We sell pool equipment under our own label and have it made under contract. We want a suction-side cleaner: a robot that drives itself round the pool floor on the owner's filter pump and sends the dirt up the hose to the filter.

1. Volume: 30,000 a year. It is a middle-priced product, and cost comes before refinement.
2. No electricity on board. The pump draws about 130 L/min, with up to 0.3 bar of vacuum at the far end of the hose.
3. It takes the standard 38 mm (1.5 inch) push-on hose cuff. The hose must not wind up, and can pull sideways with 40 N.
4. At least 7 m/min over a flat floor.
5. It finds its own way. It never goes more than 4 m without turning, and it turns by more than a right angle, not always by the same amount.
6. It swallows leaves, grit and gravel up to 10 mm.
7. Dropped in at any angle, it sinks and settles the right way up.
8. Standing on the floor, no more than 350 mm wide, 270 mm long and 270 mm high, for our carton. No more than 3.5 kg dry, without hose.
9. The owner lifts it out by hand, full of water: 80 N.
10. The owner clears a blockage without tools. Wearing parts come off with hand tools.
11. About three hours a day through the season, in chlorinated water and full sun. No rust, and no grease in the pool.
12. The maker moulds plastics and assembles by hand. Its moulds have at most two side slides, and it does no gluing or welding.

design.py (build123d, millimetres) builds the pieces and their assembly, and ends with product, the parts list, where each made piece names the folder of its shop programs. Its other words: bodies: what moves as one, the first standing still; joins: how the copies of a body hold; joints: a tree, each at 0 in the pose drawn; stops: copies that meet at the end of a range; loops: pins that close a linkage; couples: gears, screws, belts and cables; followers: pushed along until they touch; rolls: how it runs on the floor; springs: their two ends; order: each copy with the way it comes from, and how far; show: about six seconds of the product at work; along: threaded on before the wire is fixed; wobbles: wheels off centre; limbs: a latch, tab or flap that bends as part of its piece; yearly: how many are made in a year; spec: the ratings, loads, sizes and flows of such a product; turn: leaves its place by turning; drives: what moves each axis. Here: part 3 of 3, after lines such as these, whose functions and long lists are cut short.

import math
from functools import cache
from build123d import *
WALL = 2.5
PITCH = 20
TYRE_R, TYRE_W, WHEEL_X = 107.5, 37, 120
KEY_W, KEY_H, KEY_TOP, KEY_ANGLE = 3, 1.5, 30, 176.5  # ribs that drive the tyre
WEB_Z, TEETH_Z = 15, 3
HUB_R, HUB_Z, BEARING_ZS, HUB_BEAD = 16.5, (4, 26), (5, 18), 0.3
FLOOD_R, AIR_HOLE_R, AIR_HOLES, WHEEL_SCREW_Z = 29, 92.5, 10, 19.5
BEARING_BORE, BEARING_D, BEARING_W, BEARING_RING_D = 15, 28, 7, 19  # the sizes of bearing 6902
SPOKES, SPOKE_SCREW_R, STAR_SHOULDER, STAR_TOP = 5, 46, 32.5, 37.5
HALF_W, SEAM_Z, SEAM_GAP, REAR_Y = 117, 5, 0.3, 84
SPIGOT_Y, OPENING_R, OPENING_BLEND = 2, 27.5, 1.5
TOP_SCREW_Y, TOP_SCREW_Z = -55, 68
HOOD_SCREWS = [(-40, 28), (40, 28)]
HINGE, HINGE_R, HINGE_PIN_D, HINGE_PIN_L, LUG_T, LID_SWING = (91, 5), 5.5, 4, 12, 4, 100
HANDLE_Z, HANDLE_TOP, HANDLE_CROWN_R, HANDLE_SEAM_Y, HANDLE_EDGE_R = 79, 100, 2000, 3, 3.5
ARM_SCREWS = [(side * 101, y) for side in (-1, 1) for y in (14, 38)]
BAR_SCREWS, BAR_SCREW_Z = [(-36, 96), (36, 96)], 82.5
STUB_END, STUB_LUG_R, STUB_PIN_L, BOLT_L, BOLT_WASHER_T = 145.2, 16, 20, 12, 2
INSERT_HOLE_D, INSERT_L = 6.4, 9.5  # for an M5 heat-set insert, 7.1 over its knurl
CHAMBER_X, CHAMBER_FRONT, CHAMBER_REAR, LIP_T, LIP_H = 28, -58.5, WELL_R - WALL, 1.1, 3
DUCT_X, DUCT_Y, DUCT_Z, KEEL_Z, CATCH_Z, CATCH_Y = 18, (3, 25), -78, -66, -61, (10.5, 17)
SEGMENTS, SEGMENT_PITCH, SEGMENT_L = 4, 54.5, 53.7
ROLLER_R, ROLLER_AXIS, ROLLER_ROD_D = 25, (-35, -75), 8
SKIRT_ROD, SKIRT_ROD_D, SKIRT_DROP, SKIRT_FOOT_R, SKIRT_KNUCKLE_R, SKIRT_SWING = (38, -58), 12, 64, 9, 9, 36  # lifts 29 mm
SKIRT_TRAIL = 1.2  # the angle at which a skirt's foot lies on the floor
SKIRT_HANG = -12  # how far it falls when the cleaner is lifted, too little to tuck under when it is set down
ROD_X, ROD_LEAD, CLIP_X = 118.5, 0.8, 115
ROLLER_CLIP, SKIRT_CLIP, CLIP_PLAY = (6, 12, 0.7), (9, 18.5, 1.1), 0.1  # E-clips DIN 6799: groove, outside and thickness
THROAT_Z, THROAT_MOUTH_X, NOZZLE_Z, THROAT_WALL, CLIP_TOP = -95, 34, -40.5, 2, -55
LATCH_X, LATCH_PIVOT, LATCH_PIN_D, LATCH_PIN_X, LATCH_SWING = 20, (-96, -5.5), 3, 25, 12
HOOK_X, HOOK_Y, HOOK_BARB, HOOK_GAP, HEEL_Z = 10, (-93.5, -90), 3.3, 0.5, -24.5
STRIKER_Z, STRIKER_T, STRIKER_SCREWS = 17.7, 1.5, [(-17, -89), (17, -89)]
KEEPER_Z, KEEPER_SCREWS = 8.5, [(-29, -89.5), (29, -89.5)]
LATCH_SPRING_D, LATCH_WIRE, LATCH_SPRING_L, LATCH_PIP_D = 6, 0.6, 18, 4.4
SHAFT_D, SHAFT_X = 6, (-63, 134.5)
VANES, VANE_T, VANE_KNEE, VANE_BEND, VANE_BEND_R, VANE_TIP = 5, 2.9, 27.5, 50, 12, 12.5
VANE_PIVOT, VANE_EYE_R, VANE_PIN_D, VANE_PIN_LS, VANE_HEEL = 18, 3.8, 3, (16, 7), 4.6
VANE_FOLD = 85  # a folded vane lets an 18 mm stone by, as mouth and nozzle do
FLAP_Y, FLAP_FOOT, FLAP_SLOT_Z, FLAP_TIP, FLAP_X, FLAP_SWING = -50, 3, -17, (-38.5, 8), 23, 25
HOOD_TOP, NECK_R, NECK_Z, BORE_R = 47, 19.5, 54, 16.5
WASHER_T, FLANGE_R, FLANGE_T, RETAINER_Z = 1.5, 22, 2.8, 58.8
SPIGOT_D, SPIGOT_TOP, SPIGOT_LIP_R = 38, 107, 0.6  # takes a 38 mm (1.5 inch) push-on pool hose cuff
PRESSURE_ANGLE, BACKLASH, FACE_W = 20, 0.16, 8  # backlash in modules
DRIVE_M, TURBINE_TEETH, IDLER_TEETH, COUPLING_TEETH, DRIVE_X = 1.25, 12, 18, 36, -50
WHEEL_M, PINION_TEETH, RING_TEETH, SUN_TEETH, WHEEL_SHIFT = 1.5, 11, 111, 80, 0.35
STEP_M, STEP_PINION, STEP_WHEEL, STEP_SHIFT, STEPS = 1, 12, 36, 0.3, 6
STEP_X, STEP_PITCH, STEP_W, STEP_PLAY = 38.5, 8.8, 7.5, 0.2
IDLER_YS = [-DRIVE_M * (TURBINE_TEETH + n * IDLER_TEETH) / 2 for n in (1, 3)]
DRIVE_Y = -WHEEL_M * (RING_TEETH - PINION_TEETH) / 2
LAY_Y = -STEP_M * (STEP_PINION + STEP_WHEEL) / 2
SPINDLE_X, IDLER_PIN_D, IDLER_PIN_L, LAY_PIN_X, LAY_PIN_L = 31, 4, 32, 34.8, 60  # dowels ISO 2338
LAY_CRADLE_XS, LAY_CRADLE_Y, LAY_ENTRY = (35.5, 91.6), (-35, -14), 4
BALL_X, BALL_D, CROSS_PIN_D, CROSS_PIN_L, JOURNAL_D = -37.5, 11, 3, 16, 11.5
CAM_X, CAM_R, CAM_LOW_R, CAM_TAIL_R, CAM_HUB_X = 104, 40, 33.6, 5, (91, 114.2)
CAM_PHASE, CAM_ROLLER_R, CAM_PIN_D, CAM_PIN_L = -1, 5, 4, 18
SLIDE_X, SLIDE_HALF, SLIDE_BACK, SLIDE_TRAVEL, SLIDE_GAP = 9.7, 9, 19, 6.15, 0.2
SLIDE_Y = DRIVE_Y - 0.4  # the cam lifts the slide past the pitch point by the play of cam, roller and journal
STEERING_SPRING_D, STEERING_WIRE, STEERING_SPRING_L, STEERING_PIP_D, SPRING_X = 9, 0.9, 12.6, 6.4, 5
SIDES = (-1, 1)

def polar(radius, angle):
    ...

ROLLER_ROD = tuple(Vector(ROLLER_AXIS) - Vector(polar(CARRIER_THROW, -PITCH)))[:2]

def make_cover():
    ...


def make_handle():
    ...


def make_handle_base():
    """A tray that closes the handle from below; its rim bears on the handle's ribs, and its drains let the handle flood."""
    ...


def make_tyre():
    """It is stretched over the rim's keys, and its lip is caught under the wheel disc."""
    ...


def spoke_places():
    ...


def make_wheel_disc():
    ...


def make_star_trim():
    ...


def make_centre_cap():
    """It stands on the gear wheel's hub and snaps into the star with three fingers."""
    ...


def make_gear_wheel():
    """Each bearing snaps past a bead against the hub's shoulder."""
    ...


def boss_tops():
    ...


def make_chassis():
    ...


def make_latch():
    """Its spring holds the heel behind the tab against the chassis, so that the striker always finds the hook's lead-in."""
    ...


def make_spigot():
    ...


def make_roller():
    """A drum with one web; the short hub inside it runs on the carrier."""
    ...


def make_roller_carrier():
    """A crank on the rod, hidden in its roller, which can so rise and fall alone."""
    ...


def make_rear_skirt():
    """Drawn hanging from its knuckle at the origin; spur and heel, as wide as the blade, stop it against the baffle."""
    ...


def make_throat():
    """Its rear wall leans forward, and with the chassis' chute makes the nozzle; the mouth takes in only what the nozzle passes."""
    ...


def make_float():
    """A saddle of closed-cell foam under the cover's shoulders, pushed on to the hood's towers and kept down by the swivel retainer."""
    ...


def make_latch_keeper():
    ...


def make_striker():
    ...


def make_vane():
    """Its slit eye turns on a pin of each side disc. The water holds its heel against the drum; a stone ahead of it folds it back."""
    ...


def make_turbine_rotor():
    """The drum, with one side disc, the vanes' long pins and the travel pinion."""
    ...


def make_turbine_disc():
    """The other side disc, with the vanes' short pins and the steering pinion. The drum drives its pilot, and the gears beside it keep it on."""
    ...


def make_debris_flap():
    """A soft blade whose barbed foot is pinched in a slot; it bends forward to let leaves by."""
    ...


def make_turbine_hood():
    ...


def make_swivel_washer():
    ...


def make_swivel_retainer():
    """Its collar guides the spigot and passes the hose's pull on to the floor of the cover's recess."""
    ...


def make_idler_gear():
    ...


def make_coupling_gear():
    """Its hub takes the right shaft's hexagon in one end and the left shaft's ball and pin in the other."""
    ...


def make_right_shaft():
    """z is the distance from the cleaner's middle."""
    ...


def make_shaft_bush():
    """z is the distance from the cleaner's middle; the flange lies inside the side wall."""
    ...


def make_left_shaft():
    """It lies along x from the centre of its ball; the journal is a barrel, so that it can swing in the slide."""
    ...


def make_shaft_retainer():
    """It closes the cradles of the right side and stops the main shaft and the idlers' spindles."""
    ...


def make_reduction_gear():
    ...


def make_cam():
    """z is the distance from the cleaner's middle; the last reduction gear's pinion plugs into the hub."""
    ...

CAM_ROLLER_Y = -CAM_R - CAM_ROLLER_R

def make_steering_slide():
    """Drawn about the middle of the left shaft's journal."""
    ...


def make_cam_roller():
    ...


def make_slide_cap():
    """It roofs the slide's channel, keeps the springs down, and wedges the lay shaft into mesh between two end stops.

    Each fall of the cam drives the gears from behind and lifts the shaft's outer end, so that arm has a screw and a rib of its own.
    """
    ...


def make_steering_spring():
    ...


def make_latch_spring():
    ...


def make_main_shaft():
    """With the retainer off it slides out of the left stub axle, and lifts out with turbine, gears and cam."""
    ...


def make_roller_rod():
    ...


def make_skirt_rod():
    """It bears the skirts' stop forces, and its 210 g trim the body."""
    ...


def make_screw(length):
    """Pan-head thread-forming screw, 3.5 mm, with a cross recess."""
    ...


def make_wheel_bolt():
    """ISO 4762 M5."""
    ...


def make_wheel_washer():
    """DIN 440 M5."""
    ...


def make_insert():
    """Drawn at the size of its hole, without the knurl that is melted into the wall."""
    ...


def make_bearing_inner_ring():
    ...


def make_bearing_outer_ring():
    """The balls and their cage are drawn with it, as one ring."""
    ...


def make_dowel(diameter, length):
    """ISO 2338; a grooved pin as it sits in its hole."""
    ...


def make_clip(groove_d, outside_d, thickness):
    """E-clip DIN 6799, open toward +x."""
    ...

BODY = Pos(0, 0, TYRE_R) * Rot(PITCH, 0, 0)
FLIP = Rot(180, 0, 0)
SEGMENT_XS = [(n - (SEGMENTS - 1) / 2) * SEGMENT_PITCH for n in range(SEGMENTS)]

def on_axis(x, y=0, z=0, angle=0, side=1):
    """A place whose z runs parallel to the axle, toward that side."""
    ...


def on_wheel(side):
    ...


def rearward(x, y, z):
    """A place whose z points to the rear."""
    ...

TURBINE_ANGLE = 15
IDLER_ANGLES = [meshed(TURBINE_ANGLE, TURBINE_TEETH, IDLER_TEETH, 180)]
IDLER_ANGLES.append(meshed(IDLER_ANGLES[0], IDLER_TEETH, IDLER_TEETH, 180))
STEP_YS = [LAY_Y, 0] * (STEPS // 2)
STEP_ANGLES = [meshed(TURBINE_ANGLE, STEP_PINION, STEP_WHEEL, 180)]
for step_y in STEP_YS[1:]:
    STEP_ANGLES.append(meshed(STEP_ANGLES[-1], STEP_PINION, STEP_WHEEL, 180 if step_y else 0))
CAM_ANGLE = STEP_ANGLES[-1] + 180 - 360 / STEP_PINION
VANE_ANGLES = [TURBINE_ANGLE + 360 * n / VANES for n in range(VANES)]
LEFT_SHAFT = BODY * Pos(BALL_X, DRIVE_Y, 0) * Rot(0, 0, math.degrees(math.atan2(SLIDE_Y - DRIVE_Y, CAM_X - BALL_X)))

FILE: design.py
SPRING_SEAT_Y = SLIDE_Y - SLIDE_HALF - STEERING_SPRING_L

if __name__ == "__main__":
    assembly = Compound(children=[
        BODY * make_chassis(),  # Chassis-1
        BODY * make_float(),  # Float-1
        BODY * make_debris_flap(),  # Debris flap-1
        BODY * make_throat(),  # Throat-1
        on_axis(sum(SHAFT_X) / 2) * make_main_shaft(),  # Main shaft-1
        on_axis(0, angle=TURBINE_ANGLE) * make_turbine_rotor(),  # Turbine rotor-1
        *[on_axis(0, angle=angle) * make_vane() for angle in VANE_ANGLES],  # Vane
        on_axis(0, angle=TURBINE_ANGLE) * make_turbine_disc(),  # Turbine disc-1
        *[on_axis(DRIVE_X, y, angle=angle) * make_idler_gear() for y, angle in zip(IDLER_YS, IDLER_ANGLES)],  # Idler gear
        *[on_axis(-SPINDLE_X - IDLER_PIN_L, y) * make_dowel(IDLER_PIN_D, IDLER_PIN_L) for y in IDLER_YS],  # Idler spindle
        on_axis(DRIVE_X, DRIVE_Y) * make_coupling_gear(),  # Coupling gear-1
        on_axis(0, DRIVE_Y, side=-1) * make_right_shaft(),  # Right shaft-1
        on_axis(0, DRIVE_Y, side=-1) * make_shaft_bush(),  # Shaft bush-1
        LEFT_SHAFT * make_left_shaft(),  # Left shaft-1
        LEFT_SHAFT * Pos(0, 0, -CROSS_PIN_L / 2) * make_dowel(CROSS_PIN_D, CROSS_PIN_L),  # Cross pin-1
        BODY * make_shaft_retainer(),  # Shaft retainer-1
        on_axis(LAY_PIN_X, LAY_Y) * make_dowel(SHAFT_D, LAY_PIN_L),  # Lay shaft-1
        *[on_axis(STEP_X + n * STEP_PITCH, STEP_YS[n], angle=STEP_ANGLES[n]) * make_reduction_gear() for n in range(STEPS)],  # Reduction gear
        on_axis(0, angle=CAM_ANGLE) * make_cam(),  # Cam-1
        BODY * Pos(CAM_X, SLIDE_Y, 0) * make_steering_slide(),  # Steering slide-1
        on_axis(CAM_X, CAM_ROLLER_Y) * make_cam_roller(),  # Cam roller-1
        on_axis(CAM_X - CAM_PIN_L / 2, CAM_ROLLER_Y) * make_dowel(CAM_PIN_D, CAM_PIN_L),  # Roller pin-1
        *[rearward(CAM_X + side * SPRING_X, SPRING_SEAT_Y, 0) * make_steering_spring() for side in SIDES],  # Steering spring
        BODY * make_slide_cap(),  # Slide cap-1
        BODY * make_latch(),  # Latch-1
        on_axis(-LATCH_PIN_X, *LATCH_PIVOT) * make_dowel(LATCH_PIN_D, 2 * LATCH_PIN_X),  # Latch pin-1
        rearward(0, HOOK_Y[1], KEEPER_Z + WALL / 2) * make_latch_spring(),  # Latch spring-1
        BODY * make_latch_keeper(),  # Latch keeper-1
        *[BODY * Pos(*at, top + WALL) * make_screw(13) for at, top in boss_tops()],  # Chassis screw
        on_axis(0, *ROLLER_ROD) * make_roller_rod(),  # Roller rod-1
        *[on_axis(x, *ROLLER_ROD, -PITCH) * make_roller_carrier() for x in SEGMENT_XS],  # Roller carrier
        *[on_axis(x, *ROLLER_AXIS) * make_roller() for x in SEGMENT_XS],  # Roller
        *[on_axis(side * (CLIP_X + 0.05), *ROLLER_ROD, -90, side) * make_clip(*ROLLER_CLIP) for side in SIDES],  # Roller clip
        on_axis(0, *SKIRT_ROD) * make_skirt_rod(),  # Skirt rod-1
        *[on_axis(x, *SKIRT_ROD, SKIRT_TRAIL) * make_rear_skirt() for x in SEGMENT_XS],  # Rear skirt
        *[on_axis(side * (CLIP_X + 0.05), *SKIRT_ROD, 90, side) * make_clip(*SKIRT_CLIP) for side in SIDES],  # Skirt clip
        BODY * make_cover(),  # Cover-1
        BODY * make_handle(),  # Handle-1
        BODY * make_handle_base(),  # Handle base-1
        *[BODY * Pos(*at, BAR_SCREW_Z) * FLIP * make_screw(13) for at in BAR_SCREWS],  # Handle screw
        *[BODY * Pos(*at, HANDLE_Z - WALL) * FLIP * make_screw(16) for at in ARM_SCREWS],  # Arm screw
        BODY * Pos(0, 0, STRIKER_Z) * make_striker(),  # Striker-1
        *[BODY * Pos(*at, STRIKER_Z) * FLIP * make_screw(13) for at in STRIKER_SCREWS],  # Striker screw
        BODY * make_turbine_hood(),  # Turbine hood-1
        BODY * Pos(0, SPIGOT_Y, NECK_Z) * make_swivel_washer(),  # Swivel washer-1
        BODY * Pos(0, SPIGOT_Y) * make_spigot(),  # Spigot-1
        BODY * make_swivel_retainer(),  # Swivel retainer-1
        *[BODY * Pos(*at, RETAINER_Z - WALL) * FLIP * make_screw(16) for at in HOOD_SCREWS],  # Hood screw
        BODY * Pos(0, TOP_SCREW_Y, TOP_SCREW_Z) * make_screw(19),  # Top screw-1
        *[on_axis(side * (HALF_W - HINGE_PIN_L), *HINGE, side=side) * make_dowel(HINGE_PIN_D, HINGE_PIN_L) for side in SIDES],  # Hinge pin
        on_axis(WALL - HALF_W, side=-1) * make_dowel(SHAFT_D, STUB_PIN_L),  # Stub pin-1
        *[on_axis(side * STUB_END, side=side) * make_insert() for side in SIDES],  # Insert
        *[on_wheel(side) * make_gear_wheel() for side in SIDES],  # Gear wheel
        *[on_wheel(side) * Rot(0, 0, KEY_ANGLE) * make_tyre() for side in SIDES],  # Tyre
        *[on_wheel(side) * make_wheel_disc() for side in SIDES],  # Wheel disc
        *[on_wheel(side) * make_star_trim() for side in SIDES],  # Star trim
        *[on_wheel(side) * Pos(*at, WHEEL_SCREW_Z) * FLIP * make_screw(13) for side in SIDES for at in spoke_places()],  # Wheel screw
        *[on_wheel(side) * Pos(0, 0, z) * make_bearing_outer_ring() for side in SIDES for z in BEARING_ZS],  # Bearing outer ring
        *[on_wheel(side) * Pos(0, 0, z) * make_bearing_inner_ring() for side in SIDES for z in BEARING_ZS],  # Bearing inner ring
        *[on_axis(side * STUB_END, side=side) * make_wheel_washer() for side in SIDES],  # Wheel washer
        *[on_axis(side * (STUB_END + BOLT_WASHER_T), side=side) * make_wheel_bolt() for side in SIDES],  # Wheel bolt
        *[on_wheel(side) * make_centre_cap() for side in SIDES],  # Centre cap
    ])


def spot(x, y, z):
    """A point of the body, in the product's frame."""
    return [round(value, 3) for value in (BODY * Pos(x, y, z)).position]


def way(x, y, z):
    """A direction of the body, in the product's frame."""
    return [round(value, 5) for value in Vector(x, y, z).rotate(Axis.X, PITCH)]


def copies(name, *numbers):
    return [f"{name}-{number}" for number in numbers]


def made(name, material, finish, **more):
    return {name: {"folder": name.lower().replace(" ", "_"), "material": material, "finish": finish, **more}}


def hinge(name, at, on="chassis", **more):
    return {"name": name, "type": "hinge", "on": on, "moves": name, "at": spot(*at), "axis": AXLE, **more}


def put(names, source=None, travel=60):
    step = {"put": [names] if isinstance(names, str) else names}
    return {**step, "from": source, "travel": travel} if source else step


def lowered(name, last_move):
    """A piece that is lowered beside its place and then pushed home, against last_move."""
    return {"put": [name], "path": [last_move, way(0, 0, 60)]}

def threaded_on(name, source, rod_name, n):
    return {**put(name, source, 80), "aside": {rod_name: [SEGMENT_XS[n - 1] - SEGMENT_PITCH / 2 - ROD_X, 0, 0]}}


def running(wheel_turns, seconds, others):
    return {"move": {"turbine": -360 * wheel_turns * WHEEL_RATIO, **others}, "seconds": seconds, "steady": True}


AXLE, RIGHT, UP, DOWN = [1, 0, 0], [-1, 0, 0], way(0, 0, 1), way(0, 0, -1)
BLUE, BLACK, WHITE, TYRE_BLACK, STEEL = "#1558f5 plastic", "#121216 plastic", "#f0eee6 plastic", "#1d1c24 rubber", "stainless steel"
# For chlorinated water the acetal is a copolymer, UV-stabilised where it shows, and the TPU a polyether grade
ACETAL, STAINLESS = "acetal (POM)", "stainless steel 316"
BEARING = f"plastic ball bearing {BEARING_BORE} x {BEARING_D} x {BEARING_W}, acetal races, stainless balls"
WHEELS = {"right wheel": 1, "left wheel": 2}
SEGMENT_NUMBERS = range(1, SEGMENTS + 1)
VANE_COPIES = copies("Vane", *range(1, VANES + 1))
WHEEL_RATIO = COUPLING_TEETH / TURBINE_TEETH * RING_TEETH / PINION_TEETH


def wheel_copies(n):
    return [
        *[f"{name}-{n}" for name in ("Gear wheel", "Tyre", "Wheel disc", "Star trim", "Centre cap")], *wheel_screws(n),
        *copies("Bearing outer ring", 2 * n - 1, 2 * n),
    ]


def wheel_screws(n):
    return copies("Wheel screw", *range(SPOKES * (n - 1) + 1, SPOKES * n + 1))


def wheel_steps(name, n):
    out, inward = (RIGHT, AXLE) if n == 1 else (AXLE, RIGHT)
    bearings = [[f"Bearing outer ring-{k}", f"Bearing inner ring-{k}"] for k in (2 * n - 1, 2 * n)]
    steps = [
        put(f"Gear wheel-{n}"), put(bearings[0], inward, 20), put(bearings[1], out, 20),
        *[put(f"{piece}-{n}", out, 45) for piece in ("Tyre", "Wheel disc", "Star trim")], put(wheel_screws(n), inward, 30),
    ]
    return [
        put(f"Insert-{n}", out, 15), {"group": name, "steps": steps}, put("@" + name, out),
        *[put(f"{piece}-{n}", out, 25) for piece in ("Wheel washer", "Wheel bolt", "Centre cap")],
    ]


product = {
    "name": "Two-wheel suction pool cleaner",
    "yearly": 30000,
    "pieces": {
        **made("Chassis", "ASA", BLACK),
        **made("Cover", "ASA", BLUE),
        **made("Handle", "ASA", BLUE),
        **made("Handle base", "ASA", BLUE),
        **made("Latch", ACETAL, BLUE),
        **made("Latch keeper", ACETAL, WHITE),
        **made("Striker", STAINLESS, STEEL),
        **made("Turbine hood", "ABS", BLACK),
        **made("Spigot", ACETAL, BLACK),
        **made("Swivel washer", "HDPE", WHITE),
        **made("Swivel retainer", "ASA", BLACK),
        **made("Turbine rotor", ACETAL, WHITE),
        **made("Turbine disc", ACETAL, WHITE),
        **made("Vane", ACETAL, WHITE),
        **made("Debris flap", "TPU", "grey rubber"),
        **made("Throat", "ABS", BLACK),
        **made("Float", "foam", "#f2edd5 plastic"),
        **made("Idler gear", ACETAL, WHITE),
        **made("Coupling gear", ACETAL, WHITE),
        **made("Right shaft", "PBT-GF30", BLACK),
        **made("Left shaft", "PBT-GF30", BLACK),
        **made("Shaft bush", ACETAL, WHITE),
        **made("Shaft retainer", ACETAL, "grey plastic"),
        **made("Reduction gear", ACETAL, WHITE),
        **made("Cam", ACETAL, WHITE),
        **made("Cam roller", ACETAL, WHITE),
        **made("Steering slide", ACETAL, WHITE),
        **made("Slide cap", "ABS", "grey plastic"),
        **made("Steering spring", STAINLESS, STEEL),
        **made("Latch spring", STAINLESS, STEEL),
        **made("Main shaft", STAINLESS, STEEL),
        **made("Roller rod", STAINLESS, STEEL),
        **made("Skirt rod", STAINLESS, STEEL),
        **made("Roller", ACETAL, BLACK),  # rollers and skirts must sink
        **made("Roller carrier", ACETAL, BLACK),
        **made("Rear skirt", ACETAL, BLACK),
        **made("Gear wheel", ACETAL, BLACK),
        **made("Tyre", "TPU", TYRE_BLACK),
        **made("Wheel disc", "ASA", "#1c1c26 plastic"),
        **made("Star trim", "ASA", BLUE),
        **made("Centre cap", ACETAL, BLACK),
        # Screws, bolts, dowels, clips and inserts are all of A4 stainless steel
        **{name: {"bought": "TAPPING 3.5x13", "finish": STEEL} for name in ("Chassis screw", "Handle screw", "Striker screw", "Wheel screw")},
        **{name: {"bought": "TAPPING 3.5x16", "finish": STEEL} for name in ("Arm screw", "Hood screw")},
        "Top screw": {"bought": "TAPPING 3.5x19", "finish": STEEL},
        "Idler spindle": {"bought": f"ISO2338 {IDLER_PIN_D}x{IDLER_PIN_L}", "finish": STEEL},
        "Lay shaft": {"bought": f"ISO2338 {SHAFT_D}x{LAY_PIN_L}", "finish": STEEL},
        "Cross pin": {"bought": f"centre-grooved pin ISO 8742 {CROSS_PIN_D}x{CROSS_PIN_L} A4", "finish": STEEL, "material": STAINLESS, "grams": 0.9},
        "Stub pin": {"bought": f"grooved pin ISO 8745 {SHAFT_D}x{STUB_PIN_L} A4", "finish": STEEL, "material": STAINLESS, "grams": 4.4},
        "Roller pin": {"bought": f"ISO2338 {CAM_PIN_D}x{CAM_PIN_L}", "finish": STEEL},
        "Latch pin": {"bought": f"ISO2338 {LATCH_PIN_D}x{2 * LATCH_PIN_X}", "finish": STEEL},
        "Hinge pin": {"bought": f"grooved pin ISO 8745 {HINGE_PIN_D}x{HINGE_PIN_L} A4", "finish": STEEL, "material": STAINLESS, "grams": 1.2},
        "Roller clip": {"bought": f"DIN6799 {ROLLER_CLIP[0]}", "finish": STEEL},
        "Skirt clip": {"bought": f"DIN6799 {SKIRT_CLIP[0]}", "finish": STEEL},
        "Insert": {
            "bought": f"knurled heat-set insert M5 x {INSERT_L} A4, for a {INSERT_HOLE_D} hole", "finish": STEEL, "material": STAINLESS, "grams": 1,
            "threads": [{"male": False, "d": 5, "pitch": 0.8, "from": [0, 0, 0], "to": [0, 0, -INSERT_L]}],
        },
        "Wheel bolt": {"bought": f"ISO4762 M5x{BOLT_L}", "finish": STEEL},  # with a locking patch on its thread
        "Wheel washer": {"bought": "large washer DIN 440 M5 A4", "finish": STEEL, "material": STAINLESS, "grams": 3.6},
        "Bearing outer ring": {"bought": BEARING, "finish": WHITE, "material": ACETAL, "grams": 5},
        "Bearing inner ring": {"bought": BEARING, "finish": WHITE, "material": ACETAL, "grams": 1},
    },
    "bodies": {
        "chassis": ["Chassis-1"],
        "turbine": ["Turbine rotor-1", "Turbine disc-1"],
        **{f"vane {n}": [copy] for n, copy in enumerate(VANE_COPIES, 1)},
        "idler 1": ["Idler gear-1"],
        "idler 2": ["Idler gear-2"],
        "drive shaft": ["Coupling gear-1", "Right shaft-1"],
        "left shaft": ["Left shaft-1", "Cross pin-1"],
        **{name: wheel_copies(n) for name, n in WHEELS.items()},
        **{f"reduction {n}": [f"Reduction gear-{n}"] for n in range(1, STEPS)},
        "cam": [f"Reduction gear-{STEPS}", "Cam-1"],
        "steering": ["Steering slide-1", "Roller pin-1"],
        "cam roller": ["Cam roller-1"],
        "latch": ["Latch-1"],
        "cover": [
            "Cover-1", "Handle-1", "Handle base-1", "Striker-1", "Turbine hood-1", "Swivel washer-1", "Swivel retainer-1", "Top screw-1",
            "Float-1",
            *copies("Handle screw", 1, 2), *copies("Arm screw", 1, 2, 3, 4), *copies("Striker screw", 1, 2), *copies("Hood screw", 1, 2),
        ],
        "swivel": ["Spigot-1"],
        **{f"roller lift {n}": [f"Roller carrier-{n}"] for n in SEGMENT_NUMBERS},
        **{f"roller {n}": [f"Roller-{n}"] for n in SEGMENT_NUMBERS},
        **{f"skirt {n}": [f"Rear skirt-{n}"] for n in SEGMENT_NUMBERS},
    },
    "joins": [
        ["Float-1", "Turbine hood-1", "press"],
        ["Debris flap-1", "Chassis-1", "press"],
        ["Throat-1", "Chassis-1", "snap"],
        ["Cross pin-1", "Left shaft-1", "press"],
        ["Roller pin-1", "Steering slide-1", "press"],
        ["Stub pin-1", "Chassis-1", "press"],
        *[[f"Hinge pin-{n}", "Chassis-1", "press"] for n in (1, 2)],
        *[[f"Insert-{n}", "Chassis-1", "press"] for n in (1, 2)],  # knurled, and melted in with a hot tip
        *[[f"Centre cap-{n}", f"Star trim-{n}", "snap"] for n in (1, 2)],
        *[[f"Bearing outer ring-{k}", f"Gear wheel-{(k + 1) // 2}", "snap"] for k in (1, 2, 3, 4)],
    ],
    "joints": [
        hinge("turbine", (0, 0, 0)),
        *[
            hinge(f"vane {n}", (0, *polar(VANE_PIVOT, angle)), "turbine", range=[0, VANE_FOLD], holds_by="load")
            for n, angle in enumerate(VANE_ANGLES, 1)
        ],
        *[hinge(f"idler {n}", (DRIVE_X, y, 0)) for n, y in enumerate(IDLER_YS, 1)],
        hinge("drive shaft", (DRIVE_X, DRIVE_Y, 0)),
        *[hinge(name, (side * (WHEEL_X + WEB_Z), 0, 0)) for name, side in zip(WHEELS, SIDES)],
        *[hinge(f"reduction {n + 1}", (STEP_X + (n + 1) * STEP_PITCH, STEP_YS[n], 0)) for n in range(STEPS - 1)],
        hinge("cam", (CAM_X, 0, 0)),
        {
            "name": "steering", "type": "slide", "on": "chassis", "moves": "steering", "at": spot(CAM_X, SLIDE_Y, 0),
            "axis": way(0, 1, 0), "range": [0, SLIDE_TRAVEL],
        },
        {
            "name": "left shaft", "type": "ball", "on": "drive shaft", "moves": "left shaft", "at": spot(BALL_X, DRIVE_Y, 0),
            "axis": AXLE, "range": {"tilt": [-2.6, 2.6], "lean": [-2.6, 2.6], "turn": [0, 0]},
        },
        hinge("cam roller", (CAM_X, CAM_ROLLER_Y, 0), "steering"),
        hinge("latch", (0, *LATCH_PIVOT), axis=RIGHT, range=[0, LATCH_SWING]),
        hinge("cover", (0, *HINGE), axis=RIGHT, range=[0, LID_SWING], after={"latch": LATCH_SWING}, holds_by=["Latch-1", "Striker-1"]),
        hinge("swivel", (0, SPIGOT_Y, RETAINER_Z), "cover", axis=UP),
        *[hinge(f"roller lift {n}", (x, *ROLLER_ROD), holds_by="load", lifted=True) for n, x in enumerate(SEGMENT_XS, 1)],
        *[hinge(f"roller {n}", (x, *ROLLER_AXIS), f"roller lift {n}") for n, x in enumerate(SEGMENT_XS, 1)],
        *[
            hinge(f"skirt {n}", (x, *SKIRT_ROD), range=[SKIRT_HANG, SKIRT_SWING], holds_by="load", lifted=True)
            for n, x in enumerate(SEGMENT_XS, 1)
        ],
    ],
    "stops": [
        *[{"joint": f"vane {n}", "at": 0, "between": [copy, "Turbine rotor-1"]} for n, copy in enumerate(VANE_COPIES, 1)],
        *[{"joint": f"vane {n}", "at": VANE_FOLD, "between": [copy, VANE_COPIES[n % VANES]]} for n, copy in enumerate(VANE_COPIES, 1)],
        {"joint": "steering", "at": 0, "between": ["Steering slide-1", "Chassis-1"]},
        {"joint": "steering", "at": SLIDE_TRAVEL, "between": ["Steering slide-1", "Chassis-1"]},
        {"joint": "latch", "at": 0, "between": ["Latch-1", "Chassis-1"]},
        {"joint": "latch", "at": LATCH_SWING, "between": ["Latch-1", "Latch keeper-1"]},
        {"joint": "cover", "at": 0, "between": ["Turbine hood-1", "Chassis-1"]},
        {"joint": "cover", "at": LID_SWING, "between": ["Cover-1", "Chassis-1"]},
        *[
            {"joint": f"skirt {n}", "at": angle, "between": [f"Rear skirt-{n}", "Chassis-1"]}
            for n in SEGMENT_NUMBERS for angle in (SKIRT_HANG, SKIRT_SWING)
        ],
    ],
    "loops": [{"between": ["steering", "left shaft"], "type": "slot", "at": spot(CAM_X, SLIDE_Y, 0), "axis": UP, "along": AXLE}],
    "couples": [
        {"follows": "idler 1", "drive": "turbine", "ratio": -TURBINE_TEETH / IDLER_TEETH, "between": ["Idler gear-1", "Turbine rotor-1"]},
        {"follows": "idler 2", "drive": "idler 1", "ratio": -1, "between": ["Idler gear-2", "Idler gear-1"]},
        {"follows": "drive shaft", "drive": "idler 2", "ratio": -IDLER_TEETH / COUPLING_TEETH, "between": ["Coupling gear-1", "Idler gear-2"]},
        {"follows": "right wheel", "drive": "drive shaft", "ratio": PINION_TEETH / RING_TEETH, "between": ["Gear wheel-1", "Right shaft-1"]},
        # In the cam's notches this pinion meshes with the wheel's inner gear instead, at -PINION_TEETH / SUN_TEETH
        {"follows": "left wheel", "drive": "drive shaft", "ratio": PINION_TEETH / RING_TEETH, "between": ["Gear wheel-2", "Left shaft-1"]},
        {"follows": "reduction 1", "drive": "turbine", "ratio": -STEP_PINION / STEP_WHEEL, "between": ["Reduction gear-1", "Turbine disc-1"]},
        *[
            {
                "follows": f"reduction {n}" if n < STEPS else "cam", "drive": f"reduction {n - 1}",
                "ratio": -STEP_PINION / STEP_WHEEL, "between": copies("Reduction gear", n, n - 1),
            }
            for n in range(2, STEPS + 1)
        ],
    ],
    "followers": [{"joint": "steering", "between": ["Cam roller-1", "Cam-1"], "toward": 1}],
    "limbs": [{
        "name": "debris flap", "of": "Debris flap-1", "at": spot(0, FLAP_Y, FLAP_SLOT_Z + 4), "axis": AXLE, "range": [0, FLAP_SWING],
        "box": [[-CHAMBER_X, CHAMBER_FRONT, FLAP_SLOT_Z + 4], [CHAMBER_X, 0, FLAP_TIP[1] + 5]],
    }],
    "springs": [
        *[
            {
                "copy": f"Steering spring-{n}", "from": ["chassis", spot(x, SPRING_SEAT_Y, 0)],
                "to": ["steering", spot(x, SLIDE_Y - SLIDE_HALF, 0)],
            }
            for n, x in enumerate((CAM_X - SPRING_X, CAM_X + SPRING_X), 1)
        ],
        {
            "copy": "Latch spring-1", "from": ["latch", spot(0, HOOK_Y[1], KEEPER_Z + WALL / 2)],
            "to": ["chassis", spot(0, HOOK_Y[1] + LATCH_SPRING_L, KEEPER_Z + WALL / 2)],
        },
    ],
    # There is no supply, board, sensor or cable. The only motor is the turbine: 132 L/min leave the 18 x 31 nozzle at 4 m/s, for 8 kPa,
    # and meet the vanes 32 mm from the axle: without losses 0.19 N m at 360 rpm, and 0.28 stalled.
    "drives": [{"joint": "turbine", "by": ["Chassis-1", "Vane-1"], "rated": 0.1, "peak": 0.2, "speed": 2180}],
    "rolls": {
        "along": [0, -1, 0],
        "wheels": [*[[name, f"Tyre-{n}"] for name, n in WHEELS.items()], *[[f"roller {n}", f"Roller-{n}"] for n in SEGMENT_NUMBERS]],
        "driven_by": "right wheel",  # both wheels are driven
        "wobbles": True,  # the wheels run true, but each tyre's hump lifts its side once a turn
    },
    "order": [
        put("Chassis-1"),
        put("Debris flap-1", UP),
        put("Throat-1", DOWN),
        {"group": "rotor", "steps": [put("Turbine rotor-1"), put(VANE_COPIES, AXLE), put("Turbine disc-1", AXLE, 20)]},
        # Rotor, gears and cam lie in their nests, 0.5 below the axis, and the shaft's chamfer picks them up
        put("@rotor", UP, 90),
        put("Reduction gear-2", UP),
        put("Reduction gear-4", UP),
        {"group": "cam", "steps": [put("Cam-1"), put("Reduction gear-6", RIGHT, 20)]},
        put("@cam", UP, 90),
        put("Main shaft-1", AXLE, STUB_END - SHAFT_X[0] + 5),
        put("Stub pin-1", RIGHT, 35),
        {"group": "lay stack", "steps": [put("Lay shaft-1"), *[put(step, AXLE) for step in copies("Reduction gear", 1, 3, 5)]]},
        lowered("@lay stack", way(0, 0.3 - LAY_ENTRY, 0)),
        *[step for n in (1, 2) for step in (lowered(f"Idler gear-{n}", way(0, -4, 0)), lowered(f"Idler spindle-{n}", [-IDLER_PIN_L, 0, 0]))],
        lowered("Coupling gear-1", [FACE_W + 0.5, 0, 0]),
        put("Shaft bush-1", UP, 30),
        put("Right shaft-1", RIGHT, 110),
        {"group": "slide", "steps": [put("Steering slide-1"), put("Cam roller-1", UP, 20), put("Roller pin-1", AXLE, 25)]},
        put("@slide", UP),
        put("Left shaft-1", AXLE, 200),
        put("Cross pin-1", UP, 30),
        put(copies("Steering spring", 1, 2), UP, 30),
        put(["Shaft retainer-1", "Slide cap-1"], UP, 40),
        put("Latch-1", way(0, -0.15, -1), 70),
        lowered("Latch pin-1", [2 * LATCH_PIN_X - 0.5, 0, 0]),
        put("Latch keeper-1", UP, 40),
        put("Latch spring-1", UP, 30),
        put(copies("Chassis screw", *range(1, len(boss_tops()) + 1)), UP, 30),
        put("Roller rod-1", RIGHT, 2 * ROD_X + 5),
        *[
            step
            for n in SEGMENT_NUMBERS
            for step in (
                {"group": f"roller {n}", "steps": [put(f"Roller-{n}"), put(f"Roller carrier-{n}", AXLE)]},
                threaded_on(f"@roller {n}", way(0, -1, -1), "Roller rod-1", n),
            )
        ],
        put(copies("Roller clip", 1, 2), UP, 12),
        put("Skirt rod-1", RIGHT, 2 * ROD_X + 5),
        *[threaded_on(f"Rear skirt-{n}", way(0, 1, -1), "Skirt rod-1", n) for n in SEGMENT_NUMBERS],
        put(copies("Skirt clip", 1, 2), DOWN, 16),
        {"group": "handle", "steps": [put("Handle-1"), put("Handle base-1", DOWN, 20), put(copies("Handle screw", 1, 2), DOWN, 20)]},
        {"group": "hood", "steps": [
            put("Turbine hood-1"), put("Float-1", UP, 30), put("Swivel washer-1", UP, 30), put("Spigot-1", UP, 30), put("Swivel retainer-1", UP),
        ]},
        {"group": "top", "steps": [
            put("Cover-1"), put("@handle", UP, 30), put(copies("Arm screw", 1, 2, 3, 4), DOWN, 90),
            put("Striker-1", DOWN, 30), put(copies("Striker screw", 1, 2), DOWN, 30),
            put("@hood", DOWN, 110), put(copies("Hood screw", 1, 2), DOWN, 75), put("Top screw-1", UP, 25),
        ]},
        put("@top", UP, 70),
        put("Hinge pin-1", RIGHT, 15),
        put("Hinge pin-2", AXLE, 15),
        *[step for name, n in WHEELS.items() for step in wheel_steps(name, n)],
    ],
    "show": [
        running(0.3, 1.5, {"swivel": 60}),
        running(0.5, 1, {"swivel": 100, "roller lift 2": 70, "roller lift 3": 70, "debris flap": FLAP_SWING, "vane 1": VANE_FOLD}),
        running(0.7, 1, {"swivel": 140, "roller lift 2": 0, "roller lift 3": 0, "debris flap": 0, "vane 1": 0, "skirt 2": 30, "skirt 3": 30}),
        running(1, 1.5, {"swivel": 200, "skirt 2": 0, "skirt 3": 0}),
        {"move": {"latch": LATCH_SWING}, "seconds": 0.3},
        {"move": {"cover": 75}, "seconds": 0.9},
    ],
    "spec": {
        "grams": 2900,
        # The 0.3 bar are a vacuum, at the hose's far end
        "flows": [{"of": "water", "bar": 0.3, "in": spot(0, sum(DUCT_Y) / 2, THROAT_Z + 3), "out": spot(0, SPIGOT_Y, SPIGOT_TOP - 3), "bore": 17}],
        "work": [{"drive": "turbine", "by": "fluid", "out": "right wheel", "travel": 360 / WHEEL_RATIO, "newtons": 1500, "rated": 100}],
        "loads": [
            {"on": "Handle-1", "newtons": 80, "way": [0, 0, 1], "at": spot(0, BAR_SCREWS[0][1], HANDLE_Z)},  # lifted out full of water
            {"on": "Spigot-1", "newtons": 40, "way": [0, -1, 0], "at": spot(0, SPIGOT_Y, SPIGOT_TOP - 5)},  # the hose's pull
        ],
    },
}
